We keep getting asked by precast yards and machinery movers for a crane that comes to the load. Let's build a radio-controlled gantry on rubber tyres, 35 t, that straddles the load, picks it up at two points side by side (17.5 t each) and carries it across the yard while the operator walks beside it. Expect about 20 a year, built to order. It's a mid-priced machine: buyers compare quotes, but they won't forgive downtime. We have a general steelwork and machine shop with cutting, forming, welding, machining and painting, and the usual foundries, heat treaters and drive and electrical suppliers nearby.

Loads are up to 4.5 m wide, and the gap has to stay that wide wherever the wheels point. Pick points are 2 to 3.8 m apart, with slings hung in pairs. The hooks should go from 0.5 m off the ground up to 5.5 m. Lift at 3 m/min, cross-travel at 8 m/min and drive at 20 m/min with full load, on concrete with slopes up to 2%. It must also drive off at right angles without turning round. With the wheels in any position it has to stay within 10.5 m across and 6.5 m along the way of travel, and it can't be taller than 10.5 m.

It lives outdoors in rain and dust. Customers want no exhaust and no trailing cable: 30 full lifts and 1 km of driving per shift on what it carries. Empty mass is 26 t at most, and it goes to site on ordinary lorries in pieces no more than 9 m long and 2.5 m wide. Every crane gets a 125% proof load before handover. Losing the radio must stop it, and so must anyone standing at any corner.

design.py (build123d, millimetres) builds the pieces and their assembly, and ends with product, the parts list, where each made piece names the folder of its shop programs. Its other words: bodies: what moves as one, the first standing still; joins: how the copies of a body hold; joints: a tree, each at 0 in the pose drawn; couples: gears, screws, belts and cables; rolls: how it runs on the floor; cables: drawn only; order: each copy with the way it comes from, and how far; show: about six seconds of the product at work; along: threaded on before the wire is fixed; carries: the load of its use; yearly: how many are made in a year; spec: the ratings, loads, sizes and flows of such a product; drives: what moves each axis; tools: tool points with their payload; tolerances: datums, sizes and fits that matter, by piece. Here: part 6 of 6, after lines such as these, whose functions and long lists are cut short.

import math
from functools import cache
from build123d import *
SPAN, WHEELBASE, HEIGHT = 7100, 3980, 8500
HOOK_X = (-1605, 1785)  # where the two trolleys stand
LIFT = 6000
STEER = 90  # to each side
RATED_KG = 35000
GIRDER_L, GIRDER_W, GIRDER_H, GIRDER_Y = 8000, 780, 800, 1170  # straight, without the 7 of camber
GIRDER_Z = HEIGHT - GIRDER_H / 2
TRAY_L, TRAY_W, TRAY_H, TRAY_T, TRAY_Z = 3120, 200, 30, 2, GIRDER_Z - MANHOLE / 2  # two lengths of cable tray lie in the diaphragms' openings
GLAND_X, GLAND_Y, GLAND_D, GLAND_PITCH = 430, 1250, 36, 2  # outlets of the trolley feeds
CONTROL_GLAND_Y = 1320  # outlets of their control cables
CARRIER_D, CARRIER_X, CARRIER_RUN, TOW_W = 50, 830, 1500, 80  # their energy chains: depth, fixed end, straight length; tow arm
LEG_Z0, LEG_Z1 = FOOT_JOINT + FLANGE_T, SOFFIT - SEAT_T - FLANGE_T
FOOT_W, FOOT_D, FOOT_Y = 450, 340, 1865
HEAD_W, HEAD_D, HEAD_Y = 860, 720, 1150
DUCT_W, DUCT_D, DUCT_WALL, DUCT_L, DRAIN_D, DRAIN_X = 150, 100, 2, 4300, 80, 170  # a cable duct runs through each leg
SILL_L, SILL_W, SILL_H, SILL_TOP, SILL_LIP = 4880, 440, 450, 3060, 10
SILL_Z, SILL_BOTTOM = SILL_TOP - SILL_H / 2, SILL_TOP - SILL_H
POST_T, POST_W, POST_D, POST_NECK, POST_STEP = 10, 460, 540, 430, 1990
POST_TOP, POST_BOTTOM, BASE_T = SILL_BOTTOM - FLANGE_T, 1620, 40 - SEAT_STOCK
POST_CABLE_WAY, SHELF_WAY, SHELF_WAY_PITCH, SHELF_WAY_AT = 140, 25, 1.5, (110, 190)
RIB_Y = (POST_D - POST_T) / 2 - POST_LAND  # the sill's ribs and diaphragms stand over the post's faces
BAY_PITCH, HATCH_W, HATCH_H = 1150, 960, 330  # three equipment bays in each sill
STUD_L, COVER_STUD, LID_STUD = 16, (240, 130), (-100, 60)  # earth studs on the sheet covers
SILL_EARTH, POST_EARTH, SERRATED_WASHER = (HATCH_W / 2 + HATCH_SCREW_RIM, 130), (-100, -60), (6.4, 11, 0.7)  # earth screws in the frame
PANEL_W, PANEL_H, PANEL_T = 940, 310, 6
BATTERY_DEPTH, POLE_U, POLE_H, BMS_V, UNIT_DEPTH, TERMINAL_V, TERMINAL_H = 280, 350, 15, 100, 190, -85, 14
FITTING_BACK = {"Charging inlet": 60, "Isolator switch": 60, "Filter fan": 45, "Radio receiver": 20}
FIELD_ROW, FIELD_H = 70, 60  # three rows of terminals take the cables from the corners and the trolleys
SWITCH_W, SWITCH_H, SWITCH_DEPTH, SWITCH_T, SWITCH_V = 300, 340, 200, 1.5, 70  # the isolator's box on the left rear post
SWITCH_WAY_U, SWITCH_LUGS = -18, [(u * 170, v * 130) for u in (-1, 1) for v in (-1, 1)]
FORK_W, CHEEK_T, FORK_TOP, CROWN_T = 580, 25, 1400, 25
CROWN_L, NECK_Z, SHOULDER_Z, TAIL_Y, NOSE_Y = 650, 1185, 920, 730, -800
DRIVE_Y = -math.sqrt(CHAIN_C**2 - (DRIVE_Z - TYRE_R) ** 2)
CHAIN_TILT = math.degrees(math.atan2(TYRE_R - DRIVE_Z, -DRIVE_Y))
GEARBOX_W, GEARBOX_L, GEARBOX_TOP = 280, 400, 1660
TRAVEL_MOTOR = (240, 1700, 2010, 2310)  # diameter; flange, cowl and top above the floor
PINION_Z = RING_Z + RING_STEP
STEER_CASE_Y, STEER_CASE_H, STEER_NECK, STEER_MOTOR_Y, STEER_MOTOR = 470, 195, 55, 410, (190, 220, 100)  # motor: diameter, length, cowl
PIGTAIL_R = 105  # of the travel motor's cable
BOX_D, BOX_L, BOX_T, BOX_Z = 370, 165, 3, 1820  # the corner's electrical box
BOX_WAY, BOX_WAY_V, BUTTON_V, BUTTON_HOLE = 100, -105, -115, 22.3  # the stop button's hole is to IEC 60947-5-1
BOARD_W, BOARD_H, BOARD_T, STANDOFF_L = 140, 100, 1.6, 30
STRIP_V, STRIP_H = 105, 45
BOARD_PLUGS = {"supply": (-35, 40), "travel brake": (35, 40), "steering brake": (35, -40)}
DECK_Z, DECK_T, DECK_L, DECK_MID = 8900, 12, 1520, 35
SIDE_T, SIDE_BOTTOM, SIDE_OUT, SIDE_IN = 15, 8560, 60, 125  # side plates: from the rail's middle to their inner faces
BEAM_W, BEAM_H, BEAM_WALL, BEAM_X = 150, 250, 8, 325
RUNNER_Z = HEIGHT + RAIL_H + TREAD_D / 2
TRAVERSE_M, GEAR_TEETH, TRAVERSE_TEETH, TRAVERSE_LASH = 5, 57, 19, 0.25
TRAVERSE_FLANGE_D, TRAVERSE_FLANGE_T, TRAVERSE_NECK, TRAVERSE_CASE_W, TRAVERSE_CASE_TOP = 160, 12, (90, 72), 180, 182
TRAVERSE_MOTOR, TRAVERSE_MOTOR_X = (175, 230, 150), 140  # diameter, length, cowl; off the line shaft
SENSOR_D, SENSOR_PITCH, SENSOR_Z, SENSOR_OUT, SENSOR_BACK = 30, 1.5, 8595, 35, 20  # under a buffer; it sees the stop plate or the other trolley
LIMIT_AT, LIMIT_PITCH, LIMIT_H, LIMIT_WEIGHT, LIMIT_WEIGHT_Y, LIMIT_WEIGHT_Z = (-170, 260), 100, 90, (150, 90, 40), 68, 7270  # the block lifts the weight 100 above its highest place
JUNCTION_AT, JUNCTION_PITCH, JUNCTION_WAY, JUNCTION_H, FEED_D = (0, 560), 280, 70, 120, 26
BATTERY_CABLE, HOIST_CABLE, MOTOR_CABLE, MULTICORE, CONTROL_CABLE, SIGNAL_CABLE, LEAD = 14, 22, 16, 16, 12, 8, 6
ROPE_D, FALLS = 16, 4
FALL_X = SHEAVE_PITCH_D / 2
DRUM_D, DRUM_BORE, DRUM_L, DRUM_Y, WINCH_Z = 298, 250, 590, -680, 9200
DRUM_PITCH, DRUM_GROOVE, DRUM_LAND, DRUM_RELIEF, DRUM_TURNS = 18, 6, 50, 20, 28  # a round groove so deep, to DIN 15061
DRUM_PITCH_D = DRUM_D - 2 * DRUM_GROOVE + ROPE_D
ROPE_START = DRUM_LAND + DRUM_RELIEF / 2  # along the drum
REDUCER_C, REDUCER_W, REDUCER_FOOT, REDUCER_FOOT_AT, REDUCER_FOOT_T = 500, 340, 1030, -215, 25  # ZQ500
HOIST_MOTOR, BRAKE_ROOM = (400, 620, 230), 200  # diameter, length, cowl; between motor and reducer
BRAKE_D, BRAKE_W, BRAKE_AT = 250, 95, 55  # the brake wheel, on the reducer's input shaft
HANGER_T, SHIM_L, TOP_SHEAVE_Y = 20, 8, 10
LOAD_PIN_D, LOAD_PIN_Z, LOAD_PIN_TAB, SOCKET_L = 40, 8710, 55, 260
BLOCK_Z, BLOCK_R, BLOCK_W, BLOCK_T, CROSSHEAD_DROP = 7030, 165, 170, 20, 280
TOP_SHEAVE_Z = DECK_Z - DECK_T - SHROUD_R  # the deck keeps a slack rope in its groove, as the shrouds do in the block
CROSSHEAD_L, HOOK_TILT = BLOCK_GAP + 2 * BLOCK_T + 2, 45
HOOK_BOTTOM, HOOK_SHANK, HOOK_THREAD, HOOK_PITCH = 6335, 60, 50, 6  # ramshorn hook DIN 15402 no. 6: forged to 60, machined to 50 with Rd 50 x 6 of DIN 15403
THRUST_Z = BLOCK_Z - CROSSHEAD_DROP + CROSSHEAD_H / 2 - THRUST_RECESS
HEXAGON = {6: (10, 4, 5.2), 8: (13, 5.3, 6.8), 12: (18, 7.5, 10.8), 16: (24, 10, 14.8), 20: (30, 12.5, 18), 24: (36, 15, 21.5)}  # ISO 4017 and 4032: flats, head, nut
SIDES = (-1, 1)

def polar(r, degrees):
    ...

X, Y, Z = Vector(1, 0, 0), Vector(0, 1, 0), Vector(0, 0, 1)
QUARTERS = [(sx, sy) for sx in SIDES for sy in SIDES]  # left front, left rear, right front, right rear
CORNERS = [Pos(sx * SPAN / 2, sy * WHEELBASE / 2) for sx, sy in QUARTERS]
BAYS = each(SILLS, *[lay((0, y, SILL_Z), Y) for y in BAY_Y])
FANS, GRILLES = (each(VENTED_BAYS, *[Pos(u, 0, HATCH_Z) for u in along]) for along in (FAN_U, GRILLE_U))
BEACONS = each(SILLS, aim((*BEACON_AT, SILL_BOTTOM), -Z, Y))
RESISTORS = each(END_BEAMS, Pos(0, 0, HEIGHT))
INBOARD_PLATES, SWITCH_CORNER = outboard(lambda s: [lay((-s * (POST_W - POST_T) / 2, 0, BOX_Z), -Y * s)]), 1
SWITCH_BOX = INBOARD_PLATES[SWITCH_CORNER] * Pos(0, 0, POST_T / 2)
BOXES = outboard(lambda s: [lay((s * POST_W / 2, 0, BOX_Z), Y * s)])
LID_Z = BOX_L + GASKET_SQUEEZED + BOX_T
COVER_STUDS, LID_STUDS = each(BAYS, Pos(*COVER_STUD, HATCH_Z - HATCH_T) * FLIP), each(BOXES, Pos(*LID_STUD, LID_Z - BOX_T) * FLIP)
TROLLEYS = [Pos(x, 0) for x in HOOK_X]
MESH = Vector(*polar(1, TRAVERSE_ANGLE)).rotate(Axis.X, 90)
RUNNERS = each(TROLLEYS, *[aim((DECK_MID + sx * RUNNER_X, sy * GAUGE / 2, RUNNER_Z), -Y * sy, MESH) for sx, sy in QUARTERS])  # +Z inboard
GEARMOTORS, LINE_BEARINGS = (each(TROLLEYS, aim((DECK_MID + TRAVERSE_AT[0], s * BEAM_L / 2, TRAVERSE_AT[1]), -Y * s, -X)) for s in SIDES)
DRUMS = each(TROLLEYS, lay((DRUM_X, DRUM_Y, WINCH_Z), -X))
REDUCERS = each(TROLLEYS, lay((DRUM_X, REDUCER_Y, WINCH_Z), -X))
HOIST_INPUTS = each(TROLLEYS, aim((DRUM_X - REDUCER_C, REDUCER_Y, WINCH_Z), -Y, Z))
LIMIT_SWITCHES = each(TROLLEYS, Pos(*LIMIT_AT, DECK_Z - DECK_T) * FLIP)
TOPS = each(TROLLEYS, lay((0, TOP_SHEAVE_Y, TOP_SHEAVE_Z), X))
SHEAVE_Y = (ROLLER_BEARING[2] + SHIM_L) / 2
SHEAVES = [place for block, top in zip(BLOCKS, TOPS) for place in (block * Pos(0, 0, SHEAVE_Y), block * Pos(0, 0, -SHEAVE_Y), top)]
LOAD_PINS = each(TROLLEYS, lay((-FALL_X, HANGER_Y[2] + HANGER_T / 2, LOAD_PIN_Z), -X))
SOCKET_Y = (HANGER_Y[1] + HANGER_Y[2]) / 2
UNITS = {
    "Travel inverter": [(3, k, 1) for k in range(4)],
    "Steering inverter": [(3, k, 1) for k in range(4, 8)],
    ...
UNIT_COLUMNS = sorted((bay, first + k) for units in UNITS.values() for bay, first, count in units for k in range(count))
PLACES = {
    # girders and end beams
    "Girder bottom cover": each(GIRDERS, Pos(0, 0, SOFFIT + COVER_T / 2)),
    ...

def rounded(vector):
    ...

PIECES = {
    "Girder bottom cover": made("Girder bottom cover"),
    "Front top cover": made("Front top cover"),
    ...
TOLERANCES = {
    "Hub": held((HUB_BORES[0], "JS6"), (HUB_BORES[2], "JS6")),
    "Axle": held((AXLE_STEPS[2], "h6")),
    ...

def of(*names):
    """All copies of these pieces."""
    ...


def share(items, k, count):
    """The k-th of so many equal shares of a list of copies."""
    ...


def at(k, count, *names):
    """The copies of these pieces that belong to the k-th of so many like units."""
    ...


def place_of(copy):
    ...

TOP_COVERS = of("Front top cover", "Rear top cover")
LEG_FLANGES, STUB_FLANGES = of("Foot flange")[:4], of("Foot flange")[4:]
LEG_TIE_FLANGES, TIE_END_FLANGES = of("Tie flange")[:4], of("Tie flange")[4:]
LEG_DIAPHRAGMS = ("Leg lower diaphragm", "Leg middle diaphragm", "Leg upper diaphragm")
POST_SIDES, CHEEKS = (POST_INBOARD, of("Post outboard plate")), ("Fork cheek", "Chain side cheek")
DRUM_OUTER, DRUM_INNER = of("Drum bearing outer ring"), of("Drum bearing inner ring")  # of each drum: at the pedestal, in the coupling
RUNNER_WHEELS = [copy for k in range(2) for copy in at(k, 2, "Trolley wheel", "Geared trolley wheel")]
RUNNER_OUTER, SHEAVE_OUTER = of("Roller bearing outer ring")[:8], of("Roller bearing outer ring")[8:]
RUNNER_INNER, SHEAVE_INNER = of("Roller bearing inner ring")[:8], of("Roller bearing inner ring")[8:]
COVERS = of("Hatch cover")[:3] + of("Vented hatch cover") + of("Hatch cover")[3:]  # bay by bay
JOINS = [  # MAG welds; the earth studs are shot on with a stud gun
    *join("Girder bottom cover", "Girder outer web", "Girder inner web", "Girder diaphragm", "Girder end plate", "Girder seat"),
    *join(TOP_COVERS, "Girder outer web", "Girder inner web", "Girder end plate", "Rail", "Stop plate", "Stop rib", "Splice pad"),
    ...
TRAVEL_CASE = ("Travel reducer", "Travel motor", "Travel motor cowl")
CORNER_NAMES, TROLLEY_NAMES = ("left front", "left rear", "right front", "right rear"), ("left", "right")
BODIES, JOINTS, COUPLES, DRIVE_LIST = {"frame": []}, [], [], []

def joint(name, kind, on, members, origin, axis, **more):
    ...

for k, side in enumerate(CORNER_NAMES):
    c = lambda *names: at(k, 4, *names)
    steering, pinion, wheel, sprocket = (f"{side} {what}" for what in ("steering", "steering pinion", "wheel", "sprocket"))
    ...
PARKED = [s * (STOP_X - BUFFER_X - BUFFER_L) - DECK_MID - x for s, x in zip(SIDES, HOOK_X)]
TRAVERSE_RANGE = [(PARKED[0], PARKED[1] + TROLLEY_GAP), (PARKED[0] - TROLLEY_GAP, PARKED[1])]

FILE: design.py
for k, side in enumerate(TROLLEY_NAMES):
    c = lambda *names: at(k, 2, *names)
    traverse, hoist, drum, tilt, swivel = (f"{side} {what}" for what in ("traverse", "hoist", "drum", "hook tilt", "hook swivel"))
    sheaves = [at(n, 6, "Sheave", "Snap ring") + [SHEAVE_OUTER[n]] for n in range(3 * k, 3 * k + 3)]
    inner, spacers = share(SHEAVE_INNER, k, 2), c("Sheave spacer")
    joint(traverse, "slide", "frame", c("Deck", "Tow arm", "Trolley outer plate", "Trolley inner plate", "Bulkhead", "Sensor bulkhead", "Inner bulkhead", "Cross beam", "Hanger", "Pedestal", "Pedestal rib", "Motor stool", "Buffer", "Trolley claw", "Claw bolt", "Distance sensor", "Hoist limit switch", "Limit switch screw", "Limit weight", "Short spacer", "Long spacer", "Wheel pin", "Wheel pin nut", "Traverse gearmotor", "Traverse gearmotor bolt", "Line bearing housing", "Line bearing bolt", "Junction box", "Junction box screw", "Bearing housing", "Housing bolt", "Reducer packing", "Hoist reducer", "Hoist motor", "Hoist brake", "Stool bolt", "Stool nut", "Hoist reducer bolt", "Hoist reducer nut", "Top sheave pin", "Top sheave nut", "Sheave shim", "Load pin", "Load pin screw") + [DRUM_OUTER[2 * k]] + share(RUNNER_INNER, k, 2) + inner[2:] + spacers[3:], (HOOK_X[k], 0, RUNNER_Z), X, range=list(TRAVERSE_RANGE[k]), after={f"{TROLLEY_NAMES[1 - k]} traverse": PARKED[1 - k]})
    joint(f"{side} rope socket", "hinge", traverse, c("Wedge socket"), LOAD_PINS[k].position, Y, range=[-5, 5], holds_by="load")  # as far as the rope swings it
    for n in range(4):
        runner = f"{side} trolley wheel {n + 1}"
        joint(runner, "hinge", traverse, [RUNNER_WHEELS[4 * k + n], RUNNER_OUTER[4 * k + n], of("Circlip")[4 * k + n]], RUNNERS[4 * k + n].position, Y)
        if n < 3:
            COUPLES.append({"follows": runner, "drive": traverse, "between": [RUNNER_WHEELS[4 * k + n], of("Rail")[n % 2]], "friction": True})
    pinions, output = f"{side} traverse pinions", f"{side} hoist shaft"
    joint(pinions, "hinge", traverse, c("Line shaft", "Line shaft key", "Line shaft set screw", "Traverse output shaft", "Line bearing inner ring", "Pinion spacer", "Pinion key", "Traverse pinion", "Pinion washer", "Pinion bolt"), GEARMOTORS[k].position, Y)
    COUPLES += [
        {"follows": pinions, "drive": f"{side} trolley wheel 3", "ratio": -GEAR_TEETH / TRAVERSE_TEETH, "between": at(2 * k, 4, "Traverse pinion", "Geared trolley wheel")},
        {"follows": f"{side} trolley wheel 4", "drive": pinions, "ratio": -TRAVERSE_TEETH / GEAR_TEETH, "between": at(2 * k + 1, 4, "Geared trolley wheel", "Traverse pinion")},
    ]
    joint(drum, "hinge", traverse, c("Drum barrel", "Drum flange", "Drum drive flange", "Drum stub", "Drum hub", "Drum coupling", "Coupling bolt", "Rope coil", "Rope clamp", "Clamp bolt", "Drum bearing inner ring") + [DRUM_OUTER[2 * k + 1]], DRUMS[k].position, -Y, range=[0, LIFT * FALLS * 360 / math.pi / DRUM_PITCH_D])
    joint(output, "hinge", traverse, c("Hoist output shaft"), REDUCERS[k].position, -Y)  # it runs in the reducer's own bearings; the coupling's teeth let the drum tilt and slide on it
    COUPLES.append({"follows": output, "drive": drum, "ratio": 1, "between": c("Hoist output shaft", "Drum coupling")})
    joint(f"{side} top sheave", "hinge", traverse, sheaves[2], TOPS[k].position, Y)
    joint(hoist, "cord", traverse, c("Block cheek", "Rope hood", "Rope shroud", "Block pin", "Block pin nut") + inner[:2] + spacers[:3], (HOOK_X[k], TOP_SHEAVE_Y, TOP_SHEAVE_Z + FALL_X), -Z, range=[0, LIFT])
    for n in range(2):
        joint(f"{side} block sheave {n + 1}", "hinge", hoist, sheaves[n], SHEAVES[3 * k + n].position, Y)
    joint(tilt, "hinge", hoist, c("Crosshead", "Thrust bearing housing washer", "Trunnion washer", "Trunnion bolt") + at(k + 4, 6, "Grease nipple"), (HOOK_X[k], 0, BLOCK_Z - CROSSHEAD_DROP), Y, range=[-HOOK_TILT, HOOK_TILT], holds_by="load")  # as far as slings tilt it
    joint(swivel, "hinge", tilt, c("Hook", "Hook latch", "Latch flap", "Hook nut", "Hook nut pin", "Thrust bearing shaft washer"), (HOOK_X[k], 0, THRUST_Z), Z, holds_by="hand")
    COUPLES.append({"follows": hoist, "drive": drum, "ratio": math.pi * DRUM_PITCH_D / 360 / FALLS, "drum": c("Drum barrel")[0]})
    DRIVE_LIST += [
        {"joint": traverse, "by": c("Traverse gearmotor", "Traverse output shaft"), "rated": 8000, "peak": 12000, "speed": 167, "brake": True},
        {"joint": drum, "by": c("Hoist reducer", "Hoist output shaft"), "rated": 7800, "peak": 11700, "speed": 89, "brake": True},
    ]


# ================================================================ order of assembly
def put(items, way=None, travel=0):
    return [{"put": list(items), **({"from": rounded(way), "travel": travel} if way else {})}]


def fit(items, travel, sign=1):
    """Each copy comes along its own Z."""
    ways = {}
    for copy in items:
        ways.setdefault(tuple(rounded(place_of(copy).z_axis.direction * sign)), []).append(copy)
    return [step for way, group in ways.items() for step in put(group, way, travel)]


def close(items, axis, travel):
    """The copies come from both sides along an axis."""
    middle = sum(place_of(copy).position.dot(axis) for copy in items) / len(items)
    return [step for s in SIDES for step in put([copy for copy in items if s * (place_of(copy).position.dot(axis) - middle) > 0], axis * s, travel)]


def lead(items, *moves):
    return [{"put": list(items), "path": [rounded(move) for move in moves]}]


def ring(items, travel, aside=None):
    """Bolts or nuts round a member come in from their own side of it, then along their own Z."""
    middle, sides = sum((place_of(copy).position for copy in items), Vector()) / len(items), {}
    for copy in items:
        off = place_of(copy).position - middle
        out = aside or (X if abs(off.X) > abs(off.Y) else Y)
        sides.setdefault((tuple(rounded(place_of(copy).z_axis.direction * travel)), tuple(rounded(out * math.copysign(600, off.dot(out))))), []).append(copy)
    return [step for moves, some in sides.items() for step in lead(some, *moves)]


def group(name, *steps):
    return [{"group": name, "steps": [step for some in steps for step in some]}]


def sill_steps(k):
    c, steps = lambda *names: at(k, 2, *names), []
    for n in (2 * k, 2 * k + 1):
        p = lambda *names: at(n, 4, *names)
        steps += group(f"post {n + 1}", put(p("Post base")), put(p("Post core plate"), Z, 500), put(p("Post rib"), Z, 500), put(p("Post shelf"), Z, 100), put(p("Post face plate"), Z, 700), close([side[n] for side in POST_SIDES], X, 100), put(p("Post cap"), Z, 100), close(p("Post gusset"), Y, 300),
                       fit(p("Box shell"), 50), fit(p("Box ring"), 50))
        steps += group(f"stub {n + 1}", put([STUB_FLANGES[n]]), put(p("Stub face plate"), -Z, 300), close(p("Stub side plate"), X, 200), close(p("Stub gusset"), X, 200))
    steps += group(f"sill {k + 1}", put(c("Sill bottom cover")), put(of("Battery rail"), Z, 100) if k == 0 else [], put(c("Sill web"), Z, 500), put(c("Mounting bar"), X, 500), put(c("Sill diaphragm"), Z, 500), put(c("Sill hatch web"), X, 100), fit(c("Sill end plate"), 100), put(c("Sill top cover"), Z, 100),
                   *[put([f"@post {n + 1}"], -Z, 200) + put([f"@stub {n + 1}"], Z, 200) for n in (2 * k, 2 * k + 1)], close(c("Sill rib"), X, 200))
    return steps


def wheel_unit_steps(k):
    c, out = lambda *names: at(k, 4, *names), X * QUARTERS[k][0]
    cups, cones = c("Hub bearing cup"), c("Hub bearing cone")
    return [
        *lead(c("Post gland")[:1], -Z * 40, Y * 600), *fit(c("Post gland")[1:] + c("Ring dowel"), 100), *lead(c("Steering reducer", "Steering motor", "Steering output shaft"), Z * (POST_BOTTOM - PINION_Z + 1.5), Y * 600), *fit(c("Steering reducer bolt"), 100),
        *put(c("Steering pinion"), -Z, 200), *put(at(k, 8, "End washer"), -Z, 100), *put(at(k, 8, "End bolt"), -Z, 100),
        *group(f"fork {k + 1}", put(c("Fork crown")), put(c("Crown rib", "Rear crown rib"), -Z, 300), put(c("Ring pad"), Z, 100), put(c("Fork cheek"), -out, 100), put(c("Fork end plate", "Fork cross plate"), out, 600), put(c("Chain side cheek"), out, 100), put(c("Nose plate"), Z, 600), put(c("Nose gusset"), -Y, 300), put(c("Bed web"), Z, 600), put(c("Motor bed"), Z, 600),
               put(c("Slewing outer ring", "Slewing inner ring"), Z, 200), fit(c("Outer ring bolt"), 200), put(c(*TRAVEL_CASE, "Travel output shaft"), Z, 500), fit(c("Travel reducer washer"), 700), fit(c("Travel reducer bolt"), 700),
               put(c("Drive sprocket"), out, 200), put(at(k + 4, 8, "End washer"), out, 100), put(at(k + 4, 8, "End bolt"), out, 150)),
        *put([f"@fork {k + 1}"], -Z, 800), *fit(c("Inner ring bolt"), 900),
        *group(f"pinion guard {k + 1}", put(c("Pinion guard")), put(c("Pinion guard floor"), -Z, 50)), *put([f"@pinion guard {k + 1}"], Y, 400), *fit(c("Pinion guard screw"), 500),
        *group(f"wheel {k + 1}", put(c("Hub")), put([cups[0], cones[0]], -out, 100), put([cups[1], cones[1]], out, 100), fit(c("Hub seal"), 50), put(c("Axle"), out, 600), fit(c("Seal sleeve"), 150), fit(c("Axle nut"), 120), put(c("Rim", "Tyre"), -out, 500), fit(c("Wheel bolt"), 350), put(c("Wheel sprocket"), out, 150), fit(c("Sprocket bolt"), 150), lead(at(k, 6, "Grease nipple"), PLACES["Grease nipple"][k].z_axis.direction * 20, -out * 300)),
        *put([f"@wheel {k + 1}"], -Z, 700), *fit(c("Axle keeper"), 50), *fit(c("Keeper bolt"), 60), {"put": c("Chain"), "in_place": "threaded"},  # and closed with its connecting link
        *group(f"guard {k + 1}", put(c("Guard foot")), put(c("Chain guard"), -out, 100), put(c("Sprocket cover"), out, 100)),
        *put([f"@guard {k + 1}"], -Vector(0, *polar(1, CHAIN_TILT)), 900), *fit(c("Guard screw"), 60),
        *fit(at(k + 6, 10, "Earth washer"), 200), *fit(at(k + 6, 10, "Earth screw"), 200), *fit(c("Standoff"), 200), *fit(c("Terminal strip"), 200), *fit(c("Strip screw"), 200), *fit(c("Brake board"), 200), *fit(c("Board screw"), 200), *fit(c("Box gasket"), 50), *fit(c("Lid spacer"), 50),
        *group(f"lid {k + 1}", put(c("Box lid")), fit(c("Lid rib"), 50), fit(at(k + 6, 10, "Earth stud"), 50), fit(c("Stop button"), 80), fit(c("Stop button nut"), 80)),
        *put([f"@lid {k + 1}"], out, 100), *fit(c("Lid screw"), 50),
    ]


def leg_steps(k):
    c, out = lambda *names: at(k, 4, *names), Y * QUARTERS[k][1]
    return [
        *group(f"duct {k + 1}", put(c("Cable duct")), *[put(c(name), PLACES["Cable duct"][k].z_axis.direction, DUCT_L) for name in LEG_DIAPHRAGMS]),
        *group(f"leg {k + 1}", put(c("Leg outer plate")), put([f"@duct {k + 1}"], -out, 1500), put(c("Leg inner plate"), -out, 1500), close(c("Leg side plate"), X, 500), put(c("Head flange"), Z, 100), put([LEG_FLANGES[k]], -Z, 100), close(c("Leg gusset"), X, 400), put(c("Tie stub"), -out, 700), put([LEG_TIE_FLANGES[k]], -out, 400)),
        *put([f"@leg {k + 1}"], Z, 200), *ring(c("Foot dowel"), 50, X), *ring(c("Foot bolt"), 75), *ring(c("Foot nut"), 35),
    ]


def tie_steps(k):
    return [*group(f"tie {k + 1}", put(at(k, 2, "Tie")), close(share(TIE_END_FLANGES, k, 2), Y, 100)), *put([f"@tie {k + 1}"], X * SIDES[k], 800), *put(at(k, 2, "Tie packer"), X * SIDES[k], 800), *ring(at(k, 2, "Tie bolt"), 80, X), *ring(at(k, 2, "Tie nut"), 35, X)]


def top_frame_steps():
    steps = []
    for k in range(2):
        c = lambda *names: at(k, 2, *names)
        steps += group(f"girder {k + 1}", put(c("Girder bottom cover")), put(c("Girder diaphragm"), Z, 900), close(c("Cable tray"), X, GIRDER_L / 2), fit(c("Girder outer web", "Girder inner web"), 100), fit(c("Girder end plate"), 100), put([TOP_COVERS[k]], Z, 100), put(c("Girder seat"), -Z, 100), fit(c("Splice pad"), 200),
                       put(c("Rail"), Z, 200), put(c("Stop plate"), Z, 300), put(c("Stop rib"), Z, 300))
        steps += group(f"end beam {k + 1}", put(c("End beam bottom cover")), put(c("End beam web"), Z, 900), put(c("End beam top cover"), Z, 100), fit(c("Splice flange"), 100))
    return [
        *steps,
        *group("top frame", put(["@girder 1"]), put(["@end beam 1"], Y, 200), put(["@end beam 2"], Y, 200), put(["@girder 2"], Y, 200), fit(of("Splice dowel"), 80), fit(of("Splice bolt"), 80), fit(of("Capacity plate"), 150), fit(of("Capacity plate screw"), 150), fit(of("Cable gland", "Control gland", "Braking resistor"), 300), fit(of("Resistor screw"), 300)),
        *put(["@top frame"], Z, 200), *[step for k in range(4) for step in ring(at(k, 4, "Head dowel"), 50, X) + ring(at(k, 4, "Head bolt"), 60)],
        *[step for name in ("Manhole gasket", "Manhole spacer", "Manhole cover", "Manhole screw") for step in fit(of(name), 300)],  # once the cables are drawn in
    ]


def trolley_steps(k):
    c, steps = lambda *names: at(k, 2, *names), []
    spacers = c("Sheave spacer")
    for n in range(4 * k, 4 * k + 4):
        w = lambda *names: at(n, 8, *names)
        steps += group(f"trolley wheel {n + 1}", put([RUNNER_WHEELS[n]]), fit([RUNNER_OUTER[n], RUNNER_INNER[n]], 100, -1), fit(w("Circlip"), 50), fit(w("Short spacer", "Long spacer"), 120))
    for n in range(3 * k, 3 * k + 3):
        steps += group(f"sheave {n + 1}", put(at(n, 6, "Sheave")), fit([SHEAVE_OUTER[n], SHEAVE_INNER[n]], 80), fit(at(n, 6, "Snap ring"), 30))
    return [
        *steps,
        *group(f"drum {k + 1}", put(c("Drum barrel")), fit(c("Drum flange", "Drum drive flange"), 50), put(c("Drum stub"), -Y, 100), fit(c("Drum hub"), 100), fit(c("Drum bearing outer ring", "Drum bearing inner ring"), 80), fit(c("Drum coupling"), 100), fit(c("Coupling bolt"), 150),
               [{"put": c("Rope coil"), "in_place": "wound"}], fit(c("Rope clamp"), 80), fit(c("Clamp bolt"), 80)),
        *group(f"line shaft {k + 1}", put(c("Line shaft")), put(c("Line shaft key"), MESH, 20)),
        *group(f"trolley {k + 1}", put(c("Deck")), put(c("Tow arm"), Y, 100), put(c("Cross beam"), -Z, 300), put(c("Hanger"), -Z, 300), put(c("Trolley inner plate"), -Z, 400), put(c("Bulkhead", "Sensor bulkhead", "Inner bulkhead"), -Z, 400), close(c("Trolley outer plate"), Y, 100), put(c("Pedestal"), Z, 100), put(c("Pedestal rib"), -Y, 300), put(c("Motor stool"), Z, 500),
               fit(c("Buffer", "Distance sensor"), 80), lead(c("Traverse gearmotor", "Traverse output shaft"), Y * 20, -Z * 400), *[lead([copy], Y * 30, X * math.copysign(30, place_of(copy).position.X - GEARMOTORS[k].position.X), -Z * 400) for copy in c("Traverse gearmotor bolt")],
               lead(c("Line bearing housing", "Line bearing inner ring"), -Y * 20, -Z * 400), fit(c("Line bearing bolt"), 200), put([f"@line shaft {k + 1}"], -Y, 1700), *[lead([copy], place_of(copy).z_axis.direction * 80, -Z * 400) for copy in c("Pinion spacer")], lead(c("Pinion key"), MESH * 20, -Z * 400),
               *[lead([copy], place_of(copy).z_axis.direction * 55, -Z * 400) for copy in c("Traverse pinion")], put(c("Pinion washer"), -Z, 400), fit(c("Pinion bolt"), 200),
               *[lead([copy], place_of(copy).z_axis.direction * 25, -Z * 400) for copy in c("Line shaft set screw")],
               *[lead([f"@trolley wheel {n + 1}"], -MESH * 25, -Z * 400) for n in range(4 * k, 4 * k + 4)], fit(c("Wheel pin"), 300), fit(c("Wheel pin nut"), 30),  # self-locking, and only run up snug
               put([f"@sheave {3 * k + 3}"], -Z, 400), put(spacers[3:], -Z, 400), put(c("Sheave shim"), -Z, 400), fit(c("Top sheave pin"), 150), lead(c("Top sheave nut"), Y * 25, -Z * 400), put(c("Wedge socket"), -Z, 400), fit(c("Load pin"), 150), fit(c("Load pin screw"), 150),
               put([f"@drum {k + 1}"], Y, 1700), fit(c("Bearing housing"), 300), fit(c("Housing bolt"), 300), put(c("Reducer packing"), Z, 600), put(c("Hoist reducer", "Hoist brake", "Hoist motor", "Hoist output shaft"), Y, 1800), fit(c("Hoist reducer bolt"), 100), fit(c("Hoist reducer nut"), 400), fit(c("Stool bolt"), 500), lead(c("Stool nut"), -Z * 30, -X * 100), fit(c("Junction box"), 700), fit(c("Junction box screw"), 700)),
        *put([f"@trolley {k + 1}"], Z, 500), *close(c("Trolley claw"), X, 150), *fit(c("Claw bolt"), 100), *put(c("Hoist limit switch", "Limit weight"), -Z, 1500), *fit(c("Limit switch screw"), 400),
        *group(f"latched hook {k + 1}", put(c("Hook")), put(c("Hook latch"), Z, 400), fit(c("Latch flap"), 100)),
        *group(f"hook {k + 1}", put(c("Crosshead")), put(c("Thrust bearing housing washer", "Thrust bearing shaft washer"), Z, 50), put([f"@latched hook {k + 1}"], -Z, 300), put(c("Hook nut"), Z, 100), fit(c("Hook nut pin"), 250), fit(at(k + 4, 6, "Grease nipple"), 150)),
        *group(f"block {k + 1}", put(c("Block cheek")[:1]), put(c("Rope hood", "Rope shroud"), Y, 200), fit(c("Block pin"), 250), put([f"@hook {k + 1}"], Y, 300), put(spacers[:1], Y, 200), put([f"@sheave {3 * k + 1}"], Y, 200), put(spacers[1:2], Y, 200), put([f"@sheave {3 * k + 2}"], Y, 200), put(spacers[2:3], Y, 200), put(c("Block cheek")[1:], Y, 100), fit(c("Block pin nut"), 50),
               fit(c("Trunnion washer"), 50), fit(c("Trunnion bolt"), 60)),
        *put([f"@block {k + 1}"], -Z, 500),
    ]


def in_bay(bay, *names):
    return [copy for copy in of(*names) if (place_of(copy).position - BAYS[bay].position).length < BAY_PITCH / 2]


def electrics_steps():
    steps = [step for name in ("Earth washer", "Earth screw") for step in lead(of(name)[:6], -X * 20, -Y * 80, X * 200)]
    for bay in range(3, 6):
        units = [copy for name, spec in UNITS.items() for copy, (b, _, _) in zip(of(name), spec) if b == bay]
        screws = [copy for n, copy in enumerate(of("Unit screw")) if UNIT_COLUMNS[n // 2][0] == bay]
        steps += group(f"panel {bay - 2}", put(at(bay - 3, 3, "Panel")), put(units, X, 100), put(screws, X, 250)) + put([f"@panel {bay - 2}"], X, 600)
    steps += [*put(of("Battery"), X, 600), *fit(of("Panel bolt"), 600), *fit(of("Hatch gasket"), 100), *fit(of("Hatch spacer"), 100)]
    for bay, (cover, stud) in enumerate(zip(COVERS, of("Earth stud"))):
        fittings = in_bay(bay, "Vent grille", "Filter fan", "Radio receiver")
        steps += group(f"cover {bay + 1}", put([cover]), fit([stud], 50), fit(fittings, 150), fit(in_bay(bay, "Fitting screw"), 150), fit(in_bay(bay, "Fitting nut"), 80)) + put([f"@cover {bay + 1}"], X, 150)
    steps += [step for name in ("Switch box", "Switch box screw", "Charging inlet", "Isolator switch", "Switch fitting screw") for step in fit(of(name), 300)]
    return steps + fit(of("Hatch screw"), 100) + [step for name in ("Beacon", "Beacon screw") for step in lead(of(name), -Z * 160, X * 600)]


ORDER = [
    *sill_steps(0), *put(["@sill 1"]), *sill_steps(1), *put(["@sill 2"], X, 500),
    *[step for k in range(4) for step in wheel_unit_steps(k)],
    *[step for k in range(4) for step in leg_steps(k)],
    *tie_steps(0), *tie_steps(1), *top_frame_steps(), *trolley_steps(0), *trolley_steps(1), *electrics_steps(),
]


# ================================================================ ropes and cables
def reeving(k):
    """Four falls: drum, first block sheave, top sheave, second block sheave, wedge socket."""
    x, trolley, block = HOOK_X[k], f"{TROLLEY_NAMES[k]} traverse", f"{TROLLEY_NAMES[k]} hoist"
    wrap = lambda body, y, z, start: [[body, rounded((x + polar(FALL_X, a)[0], y, z + polar(FALL_X, a)[1])), rounded((polar(1, a - 90)[0], 0, polar(1, a - 90)[1]))] for a in range(start, start - 181, -45)]
    exit_y = DRUM_Y + ROPE_START + DRUM_TURNS * DRUM_PITCH
    through = [[trolley, [x + FALL_X, exit_y, z], [0, 0, -1]] for z in (WINCH_Z, SIDE_BOTTOM)]
    through += wrap(block, -SHEAVE_Y, BLOCK_Z, 0) + wrap(trolley, TOP_SHEAVE_Y, TOP_SHEAVE_Z, 180) + wrap(block, SHEAVE_Y, BLOCK_Z, 0)
    return {"d": ROPE_D, "finish": "steel", "through": through + [[trolley, [x - FALL_X, SOCKET_Y, LOAD_PIN_Z - SOCKET_L], [0, 0, 1]]]}


def cable(d, *runs, finish="black rubber"):
    """A cable along (body, points) runs, each corner rounded to 3.2 diameters."""
    points = [(body, Vector(point)) for body, some in runs for point in some]
    ways = [(b - a).normalized() for (_, a), (_, b) in zip(points, points[1:])]
    through = [(*points[0], ways[0])]
    for (body, point), before, after in zip(points[1:], ways, ways[1:]):
        lead_in = 3.2 * d * math.tan(math.radians(before.get_angle(after)) / 2)
        through += [(body, point - before * lead_in, before), (body, point + after * lead_in, after)] if lead_in > 1 else [(body, point, after)]
    through.append((*points[-1], ways[-1]))
    return {"d": d, "finish": finish, "through": [[body, [round(v, 1) for v in point], rounded(way)] for body, point, way in through]}


def spot(place, *point):
    return (place * Pos(*point)).position


def terminal(name, k=0, u=0):
    return spot(PLACES[name][k], u, TERMINAL_V, UNIT_DEPTH + TERMINAL_H)


def pole(k, s):
    return spot(PLACES["Battery"][k], s * POLE_U, 0, BATTERY_DEPTH + POLE_H)


def behind(name, u=0, v=0, k=0):
    return spot(PLACES[name][k], u, v, -FITTING_BACK[name])


def motor_box(place, d, length, face):
    """A point on the outer or the lower face of a motor's terminal box."""
    return spot(place, 0, 0.67 * d, 0.55 * length) if face == "outer" else spot(place, 0, 0.6 * d, 0.55 * length - d / 4)


def jumper(d, start, end, lane, finish="black rubber"):
    """Between two terminals in a sill, by a lane so far from the sill's middle."""
    x = math.copysign(SPAN / 2, start.X) + lane
    return cable(d, ("frame", [start, (x, start.Y, start.Z), (x, end.Y, end.Z), end]), finish=finish)


def stud_tip(place):
    return spot(place, 0, 0, STUD_L)


def earth_screw(k):
    return spot(PLACES["Earth screw"][k], 0, 0, HEXAGON[6][1])


def earth(start, bay, lane=170):
    """A strap to a bay's earth screw."""
    return jumper(LEAD, start, earth_screw(bay), lane, EARTH_SHEATH)


# A cable's place in a leg's duct (along X, and toward the crane's middle) and on a girder's tray (outward)
WAYS = {"travel": (-50, 25, -85), "steering": (-30, 25, -67), "corner": (-10, 25, -49), "minus": (20, 25, -32), "plus": (40, 25, -16),
        "left control": (-50, -25, 1), "right control": (50, -25, 19), "left feed": (-18, -25, 45), "right feed": (18, -25, 75)}
WAYS |= {"bus": WAYS["plus"], "left resistor": WAYS["left control"], "right resistor": WAYS["right control"], "left thermal": WAYS["left feed"], "right thermal": WAYS["right feed"]}  # on the front side


def field(row, u):
    return spot(PLACES["Field terminals"][0], u, row * FIELD_ROW, FIELD_H)


def on_tray(x, sy, name, d):
    return x, sy * (GIRDER_Y + WAYS[name][2]), TRAY_Z + TRAY_T + d / 2 + 1


def leg_way(sx, sy, name, d):
    """From a sill up a leg's duct onto its girder's tray."""
    a, b, _ = WAYS[name]
    x, tray = sx * SPAN / 2 + a, on_tray(sx * (TRAY_L + 50), sy, name, d)
    return [(x, sy * (FOOT_Y - b), SILL_Z + b), (x, sy * (FOOT_Y - b), LEG_Z0), (x, sy * (HEAD_Y - b), LEG_Z1), (x, sy * (HEAD_Y - b), tray[2]), tray]


def crossing(sy, name, d):
    """From the right sill over a girder and down into the top of the left sill."""
    (x, y, _), *down = leg_way(-1, sy, name, d)
    return leg_way(1, sy, name, d) + down[::-1] + [(x, y, SILL_TOP - 50)]


def sill_way(start, sy, lane, a, b):
    """From a terminal along its sill to the diaphragm before the leg on that side."""
    x, last = math.copysign(SPAN / 2, start.X), sy * (BAY_PITCH + PANEL_W / 2)
    return [start, (x + lane, start.Y, start.Z), *[(x + lane, last, start.Z)] * (abs(last - start.Y) > 150), (x + lane / 2 + a / 2, sy * (WHEELBASE / 2 - RIB_Y), SILL_Z + b)]


def box_way(k, y, row=0):
    """From the post's middle through its side and over the board onto the terminal strip."""
    u, over, low, high = y * QUARTERS[k][0], STRIP_H + 54 - row, BOX_WAY_V + row, STRIP_V - row
    return [spot(BOXES[k], u, v, w) for v, w in ((low, row - POST_W / 2), (low, over), (high, over), (high, STRIP_H))]


def switch_way(n, end):
    """From the sill down the left rear post and through its side to a fitting in the switch box."""
    y, corner = SWITCH_WAY_U + 18 * n - 27, CORNERS[SWITCH_CORNER]
    return [spot(corner, 30, y, SILL_Z - 110), spot(corner, 30, y, BOX_Z), (end.X, corner.position.Y + y, BOX_Z), end]

def corner_cables(k):
    (sx, sy), corner, box, fork = QUARTERS[k], CORNERS[k], BOXES[k], f"{CORNER_NAMES[k]} steering"
    cables = []
    for n, (name, d, start, y) in enumerate((("travel", MOTOR_CABLE, terminal("Travel inverter", k), -36), ("steering", MOTOR_CABLE, terminal("Steering inverter", k), -18), ("corner", MULTICORE, field(1, 20 * k - 80), 18))):
        way = sill_way(start, sy, 100 + 18 * n, WAYS[name][0], WAYS[name][1] if sx < 0 else -60) + (crossing(sy, name, d) if sx < 0 else [])
        cables.append(cable(d, ("frame", way + [spot(corner, 0, y, SILL_Z - 120)] + box_way(k, y))))
    if sy < 0:
        beacon, into = BEACONS[k // 2].position, box_way(k, 0, 20)
        cables.append(cable(SIGNAL_CABLE, ("frame", [beacon, (beacon.X, beacon.Y, SILL_Z - 130), (into[0].X, into[0].Y, SILL_Z - 130)] + into), finish="grey rubber"))
    motor, steering = motor_box(PLACES["Travel motor"][k], TRAVEL_MOTOR[0], TRAVEL_MOTOR[2] - TRAVEL_MOTOR[1], "outer"), motor_box(PLACES["Steering motor"][k], *STEER_MOTOR[:2], "lower")
    rib_z, riser = (FORK_TOP - CROWN_T + NECK_Z) / 2, DRIVE_Y + GEARBOX_L / 2 + 25
    top, pigtail = PINION_Z + 45, [(0, 0), (0, 1), (-1, 1), (-1, -1), (1, -1), (1, 1), (0, 1)]  # one loose turn in the slewing ring's bore takes up the steering
    turn = [spot(corner, u * PIGTAIL_R, v * PIGTAIL_R, top + (rib_z - top) * max(n - 1, 0) / 5) for n, (u, v) in enumerate(pigtail)]
    cables.append(cable(MOTOR_CABLE, ("frame", box_way(k, 0)[::-1] + turn[:4]), (fork, turn[4:] + [spot(corner, 0, riser, rib_z), spot(corner, 0, riser, motor.Z), motor])))
    over, under = POST_STEP + 90, steering.Z - 60
    cables.append(cable(MOTOR_CABLE, ("frame", box_way(k, 36)[::-1] + [spot(corner, 0, 36, over), spot(corner, *SHELF_WAY_AT, over), spot(corner, *SHELF_WAY_AT, under), (steering.X, steering.Y, under), steering])))
    board, lane, contacts = STANDOFF_L + BOARD_T, STRIP_H + 25, LID_Z - 35
    for plug, u, v in (("supply", -55, -15), ("travel brake", 55, -15), ("steering brake", 55, 15)):
        cables.append(cable(LEAD, ("frame", [spot(box, u, STRIP_V + v, w) for w in (STRIP_H, lane)] + [spot(box, *BOARD_PLUGS[plug], w) for w in (lane, board)])))
    for s in SIDES:  # the stop button's two channels
        way = [(11, BUTTON_V, contacts), (70, BUTTON_V, contacts), (48, STRIP_V, contacts), (48, STRIP_V, STRIP_H)]
        cables.append(cable(LEAD, ("frame", [spot(box, s * u, v, w) for u, v, w in way])))
    strap = [stud_tip(LID_STUDS[k]), spot(box, *LID_STUD, lane), spot(box, *POST_EARTH, lane), earth_screw(k + 6)]
    return cables + [cable(LEAD, ("frame", strap), finish=EARTH_SHEATH)]


def trolley_cables(k):
    s, trolley, body = SIDES[k], TROLLEYS[k], f"{TROLLEY_NAMES[k]} traverse"
    (jx, jy), jz, low = JUNCTION_AT, DECK_Z + JUNCTION_H / 2, DECK_Z - DECK_T - BEAM_H - 40
    lower, upper, arch = HEIGHT + CARRIER_D / 2, DECK_Z + CARRIER_D / 2, HEIGHT + 130
    fixed, towed, bend = s * CARRIER_X, HOOK_X[k] - s * TOW_W / 2, (s * (CARRIER_X + CARRIER_RUN) + HOOK_X[k]) / 2
    loop = lambda y: [["frame", [bend + s * (upper - lower) / 2, y, (upper + lower) / 2], [0, 0, 1]]]
    # The energy chain that carries both cables is screwed to the girder and to the tow arm; it is drawn as a round sleeve
    carrier = [["frame", [x, GLAND_Y, lower], [s, 0, 0]] for x in (fixed, bend)] + loop(GLAND_Y) + [[body, [x, GLAND_Y, upper], [-s, 0, 0]] for x in (bend, towed)]
    cables = [{"d": CARRIER_D, "finish": "black plastic", "through": carrier}]
    for what, d, start, gland, y, off in (("feed", FEED_D, field(-1, 40 + 35 * k), GLAND_Y, GLAND_Y - 9, 0), ("control", MULTICORE, field(1, 40 + 35 * k), CONTROL_GLAND_Y, GLAND_Y + 14, 40)):
        name, turn = f"{TROLLEY_NAMES[k]} {what}", towed - s * (250 + off)
        way = sill_way(start, 1, 120 + 15 * s, *WAYS[name][:2]) + leg_way(1, 1, name, d) + [on_tray(s * GLAND_X + 400, 1, name, d)]
        way += [(s * GLAND_X, gland, GIRDER_Z), (s * GLAND_X, gland, arch), (s * (GLAND_X + 150), gland, arch), (fixed - s * 80, y, lower), (bend, y, lower)]
        onward = [(bend, y, upper), (turn, y, upper), (turn, jy + 260 - off, jz), spot(trolley, jx - s * off, jy + 260 - off, jz), spot(trolley, jx - s * off, jy + 80, jz)]
        cables.append(cable(d, ("frame", way)))
        cables[-1]["through"] += loop(y) + cable(d, (body, onward))["through"]
    motor = motor_box(PLACES["Hoist motor"][k], HOIST_MOTOR[0], HOIST_MOTOR[1] - HOIST_MOTOR[2], "outer")
    side, box_end = motor.X - 80, (JUNCTION_PITCH - 40) / 2
    cables.append(cable(HOIST_CABLE, (body, [spot(trolley, jx - box_end, jy, jz), (side, jy, jz), (side, motor.Y, jz), (side, motor.Y, motor.Z), motor])))
    switch = spot(REDUCERS[k], 0, 0, REDUCER_W + 120)
    cables.append(cable(SIGNAL_CABLE, (body, [spot(trolley, jx + box_end, jy, jz), (switch.X, jy, jz), (switch.X, jy, switch.Z), switch])))
    end = motor_box(GEARMOTORS[k] * Pos(TRAVERSE_MOTOR_X, 0, TRAVERSE_CASE_TOP) * Rot(0, 0, 180), *TRAVERSE_MOTOR[:2], "outer")
    cables.append(cable(CONTROL_CABLE, (body, [spot(trolley, jx + 15, jy, DECK_Z), spot(trolley, jx + 15, jy, low), (end.X, jy, low), (end.X, end.Y, low), end])))
    pin = spot(LOAD_PINS[k], 0, 0, 30)
    cables.append(cable(SIGNAL_CABLE, (body, [spot(trolley, jx - 15, jy, DECK_Z), spot(trolley, jx - 15, jy, pin.Z), (pin.X, jy, pin.Z), pin])))
    magnet = spot(HOIST_INPUTS[k], BRAKE_D / 2 + 90, BRAKE_D / 2, BRAKE_AT)
    cables.append(cable(SIGNAL_CABLE, (body, [spot(trolley, jx - box_end, jy + 30, jz), (side - 30, jy + 30, jz), (side - 30, magnet.Y, jz), (side - 30, magnet.Y, magnet.Z), magnet])))
    for end, sensor in zip(SIDES, PLACES["Distance sensor"][2 * k : 2 * k + 2]):
        plug, y = spot(sensor, 0, 0, -SENSOR_BACK), jy + 20 * end
        x, under = plug.X - 35 * end, SIDE_BOTTOM - 12
        cables.append(cable(LEAD, (body, [plug, (x, plug.Y, plug.Z), (x, plug.Y, under), (x, y, under), spot(trolley, jx - 12, y, under), spot(trolley, jx - 12, y, DECK_Z)])))
    entry = spot(LIMIT_SWITCHES[k], 25, 0, LIMIT_H / 2)
    cables.append(cable(LEAD, (body, [entry, spot(trolley, jx, entry.Y, entry.Z), spot(trolley, jx, jy, entry.Z), spot(trolley, jx, jy, DECK_Z)])))
    return cables


def sill_cables():
    isolator = lambda u, v: behind("Isolator switch", u, v)
    power = [jumper(BATTERY_CABLE, pole(k, 1), pole(k + 1, -1), 152, ORANGE_SHEATH) for k in range(2)]
    for n, (s, name) in enumerate(zip(SIDES, ("minus", "plus"))):
        start, lane = pole(2 * n, s), X * (47 + 18 * n)
        low = start + lane - Z * 110
        power.append(cable(BATTERY_CABLE, ("frame", [start, start + lane, low] + [(low.X, BAY_PITCH + POLE_U, low.Z)] * (s < 0) + switch_way(n, isolator(15 * s, 15))), finish=ORANGE_SHEATH))
        inlet, tap = behind("Charging inlet", 35 * s, 10), isolator(35 * s, 15)
        power.append(cable(BATTERY_CABLE, ("frame", [inlet, inlet - Y * 50, tap - Y * 50, tap]), finish=ORANGE_SHEATH))
        way = sill_way(terminal("Main contactor", 0, 24 + 8 * s), 1, 100, *WAYS[name][:2]) + crossing(1, name, BATTERY_CABLE)
        power.append(cable(BATTERY_CABLE, ("frame", way + switch_way(n + 2, isolator(15 * s, -20))), finish=ORANGE_SHEATH))
        power.append(jumper(BATTERY_CABLE, terminal("Main contactor", 0, 8 * s - 24), terminal("Distribution block", 0, 70 - 15 * s), 130 + 15 * s, ORANGE_SHEATH))
        for what, d, start, lane, off, finish in (("resistor", CONTROL_CABLE, terminal("Hoist inverter", n, 60), 140, 0, ORANGE_SHEATH), ("thermal", LEAD, terminal("Safety relay", 0, 10 + 8 * n), 150 + 7 * n, -10, "grey rubber")):
            name, resistor = f"{TROLLEY_NAMES[n]} {what}", spot(RESISTORS[n], s * off, 0, 0)
            way = sill_way(start, -1, lane, *WAYS[name][:2]) + leg_way(1, -1, name, d)
            way = way + [on_tray(-TRAY_L, -1, name, d)] if s < 0 else way[:-2]
            power.append(cable(d, ("frame", way + [(resistor.X, -GIRDER_Y, GIRDER_Z), (resistor.X, 0, GIRDER_Z), resistor]), finish=finish))
    power.append(jumper(CONTROL_CABLE, terminal("Main contactor"), terminal("Converter", 0, -20), 60, ORANGE_SHEATH))
    fed = [(name, k) for name, units in UNITS.items() if "inverter" in name or name == "Insulation monitor" for k in range(len(units))]
    power += [jumper(CONTROL_CABLE, terminal("Distribution block", 0, 9 * n - 85) + Z * 8 * SIDES[n % 2], terminal(name, k, -28), 60 + 7 * n, ORANGE_SHEATH) for n, (name, k) in enumerate(fed)]
    chain = [("Controller", 0)] + [unit for unit in reversed(fed) if "inverter" in unit[0]]
    pairs = [("Safety relay", "Controller"), ("Converter", "Safety relay"), ("Converter", "Controller"), ("Main contactor", "Safety relay"), ("Safety relay", "Brake contactor"), ("Insulation monitor", "Controller"), ("Main contactor", "Controller")]
    links = list(zip(chain, chain[1:])) + [(("Safety relay", 0), chain[1])] + [((a, 0), (b, 0)) for a, b in pairs]
    control = [jumper(LEAD, terminal(*a, -14), terminal(*b, 28), 42, "grey rubber") for a, b in links]
    control += [jumper(CONTROL_CABLE, terminal("Converter", 0, 10), terminal("Brake contactor", 0, -25), 75), jumper(CONTROL_CABLE, terminal("Brake contactor"), field(0, -20), 75)]  # the brake rail
    for n, (name, d) in enumerate((("Controller", MULTICORE), ("Safety relay", SIGNAL_CABLE), ("Converter", SIGNAL_CABLE))):
        control.append(jumper(d, terminal(name), field(0, 20 * n - 80), 90, "grey rubber"))
    for k in range(2):
        control += [jumper(HOIST_CABLE, terminal("Hoist inverter", k), field(-1, 28 * k - 80), 110 + 24 * k), jumper(CONTROL_CABLE, terminal("Traverse inverter", k), field(-1, 20 * k - 20), 70)]
    control += [jumper(LEAD, terminal(name, 0, -30), behind("Radio receiver", 15 * s), 150, "grey rubber") for s, name in zip(SIDES, ("Controller", "Safety relay"))]
    feeds = [behind("Filter fan", -15, k=k) for k in range(1, len(FANS))] + [terminal("Converter", 0, 34)]
    control += [jumper(LEAD, feed, behind("Filter fan", 15, k=k), 155, "grey rubber") for k, feed in enumerate(feeds)]
    bus = lambda k, s: spot(PLACES["Battery"][k], 12 * s, BMS_V, BATTERY_DEPTH + POLE_H)
    control += [jumper(SIGNAL_CABLE, bus(k, 1), bus(k + 1, -1), 140, "grey rubber") for k in range(2)]
    start, pilot = bus(2, 1), behind("Charging inlet", 0, -20)
    top, low = (spot(CORNERS[SWITCH_CORNER], 16, 0, z) for z in (SILL_Z - 110, BOX_Z - 30))
    control.append(cable(SIGNAL_CABLE, ("frame", sill_way(start, 1, 155, 0, 0) + [top, low, (pilot.X, low.Y, low.Z), pilot]), finish="grey rubber"))
    over = leg_way(-1, -1, "bus", SIGNAL_CABLE) + leg_way(1, -1, "bus", SIGNAL_CABLE)[::-1]
    control.append(cable(SIGNAL_CABLE, ("frame", sill_way(bus(0, -1), -1, 140, *WAYS["bus"][:2]) + over + sill_way(terminal("Controller", 0, 16), -1, 90, *WAYS["bus"][:2])[::-1]), finish="grey rubber"))
    straps = [earth(stud_tip(stud), bay) for bay, stud in enumerate(COVER_STUDS)] + [earth(spot(battery, POLE_U, SILL_EARTH[1], BATTERY_DEPTH), bay) for bay, battery in enumerate(PLACES["Battery"])]
    straps += [earth(terminal("Distribution block", 0, 40), 4), earth(terminal("Insulation monitor", 0, 20), 5)]
    pin, stud, into = behind("Charging inlet", 0, 35), spot(SWITCH_BOX, SWITCH_WAY_U, SWITCH_T - SWITCH_H / 2, 50), box_way(SWITCH_CORNER, SWITCH_WAY_U, 20)
    through = [spot(SWITCH_BOX, SWITCH_WAY_U, -30, w) for w in (50, -50)]
    straps += [cable(LEAD, ("frame", way), finish=EARTH_SHEATH) for way in ([pin, pin - Y * 40, (stud.X, stud.Y, pin.Z), stud], [stud] + through + into)]
    return power + control + straps


ORANGE_SHEATH, EARTH_SHEATH = "orange rubber", "green rubber"

# Supply rails
#   538 V DC, 84 A, 130 A peak: three battery modules in series in the left sill -> isolator on the left rear post, 1890 over the floor -> two cores of 35 mm2 over the rear girder
#     -> main contactors -> fused distribution block -> twelve inverters and the insulation monitor. The charging inlet, under the isolator, lies on its battery side.
#     Braking energy goes back into the battery through the charge contactor, which the controller holds closed only while the BMS allows charging. When the battery is full or too cold,
#     it feeds through the diode alone: the rail can rise, and the hoist inverters' choppers pass the energy from 670 V to the two resistors (21 A each, 3G4).
#     The modules' BMS bus runs over the front girder to the controller, and at its other end to the inlet, where it governs the charger. A pair in it carries the inlet's plug contact.
#   24 V DC control, 5 A: converter (40 A), fed ahead of the main contactors -> a fused lead each to safety relay, controller with radio receiver, fans, and field terminals (sensors, beacons).
#   24 V DC brakes, 25 A: converter -> 2 x 6 mm2 -> two brake contactors in series -> field terminals -> a fused 2 x 2.5 mm2 to each corner (3.1 A) and each trolley (6.3 A).
#     Every brake coil and every release signal hangs on this rail alone.
#   All rails float. Covers, lids, battery cases, the switch box, the inlet's earth pin and the earth bar of the distribution block are bonded to the frame; each motor has its earth core.
#   After erection the long cables are lowered down the legs' ducts from the girders' manholes, laid on the trays, cleated at the trays' ends and plugged in at both ends.
#     Cleats and the ducts' edge trim are left undrawn
# Stop circuit
#   Both contacts of the four stop buttons and of the two hoist limit switches lie in the safety relay's two channels, with the radio's two stop outputs.
#   The resistors' thermal switches (2 x 0.75 each) and the inlet's plug contact lie in its first channel: a hot resistor is cut off, and nothing moves while the charger is plugged in.
#   The relay drops the main contactors, the inverters' safe torque off and both brake contactors, whose mirror contacts it watches: all twelve brakes set, whatever the controller does.
#   A fitter bridges a tripped hoist limit at the field terminals to lower the block.
# Drives and inputs
#   travel motors, 4 x 8.5 A: travel inverter -> 4G2.5 -> corner's terminal strip -> hybrid cable down the steering axis, with brake and encoder cores
#   steering motors, 4 x 6.5 A: steering inverter -> 4G2.5 -> terminal strip -> hybrid cable, with brake, encoder and cam switch cores
#     Their inverters limit the torque to 8500 N m at the splined shaft, so that a wheel that jams against a kerb breaks neither the reducer nor the ring's teeth.
#   corner's multicore, 2 x 2.5 + 12 pairs, from the field terminals: brake rail and two release signals to the brake board (1 pair), stop button (2), encoders (6), cam switches (2), beacon (1)
#   hoist motors, 2 x 30 A, and traverse motors, 2 x 4.4 A: inverter -> field terminals -> trolley feed (4G6 + 4G1.5 + 4 x 2.5) -> junction box -> one hybrid cable each
#   hoist brakes, 24 V 5 A, and traverse brakes, 24 V 1.3 A: brake rail -> the inverter's brake contact -> the feed's 2.5 cores -> junction box
#   trolley's multicore, 18 pairs, from the field terminals: two encoders (6), load pin (1), rotary limit switch (2), hoist limit switch (2), spare (3), two distance sensors (4).
#     These give the controller each trolley's place, and their limit outputs bar that direction at the traverse inverter.
#   CAN and the safe torque off line run from unit to unit.
CABLES = [reeving(0), reeving(1), *sill_cables(), *[c for k in range(4) for c in corner_cables(k)], *[c for k in range(2) for c in trolley_cables(k)]]
product = {
    "name": "Remote-controlled rubber-tyred gantry crane, 35 t",
    "yearly": 20,
    "pieces": PIECES,
    "tolerances": TOLERANCES,
    "bodies": BODIES,
    "joins": JOINS,
    "joints": JOINTS,
    "couples": COUPLES,
    "drives": DRIVE_LIST,
    "rolls": {"along": [0, 1, 0], "wheels": [[f"{side} wheel", tyre] for side, tyre in zip(CORNER_NAMES, of("Tyre"))]},
    "tools": [{"on": hook, "at": [x, 0, HOOK_BOTTOM + 84], "payload_kg": RATED_KG / 2} for hook, x in zip(of("Hook"), HOOK_X)],
    "carries": [{"on": [hook], "newtons": round(RATED_KG / 2 * 9.81)} for hook in of("Hook")],
    "cables": CABLES,
    "order": ORDER,
    "show": [
        {"move": {"left drum": 6000, "right drum": 6000}, "seconds": 1.5},
        {"move": {"left drum": 1500, "right drum": 1500}, "seconds": 1.2},
        {"move": {"left traverse": 900, "right traverse": -900}, "seconds": 1},
        {"move": {"roll": -3000}, "seconds": 1.5},
        {"move": {f"{side} steering": STEER for side in CORNER_NAMES}, "seconds": 1.3},
    ],
    "spec": {"grams": 20_400_000, "volts": 538, "watts": 45000, "use": "outdoor"},
}
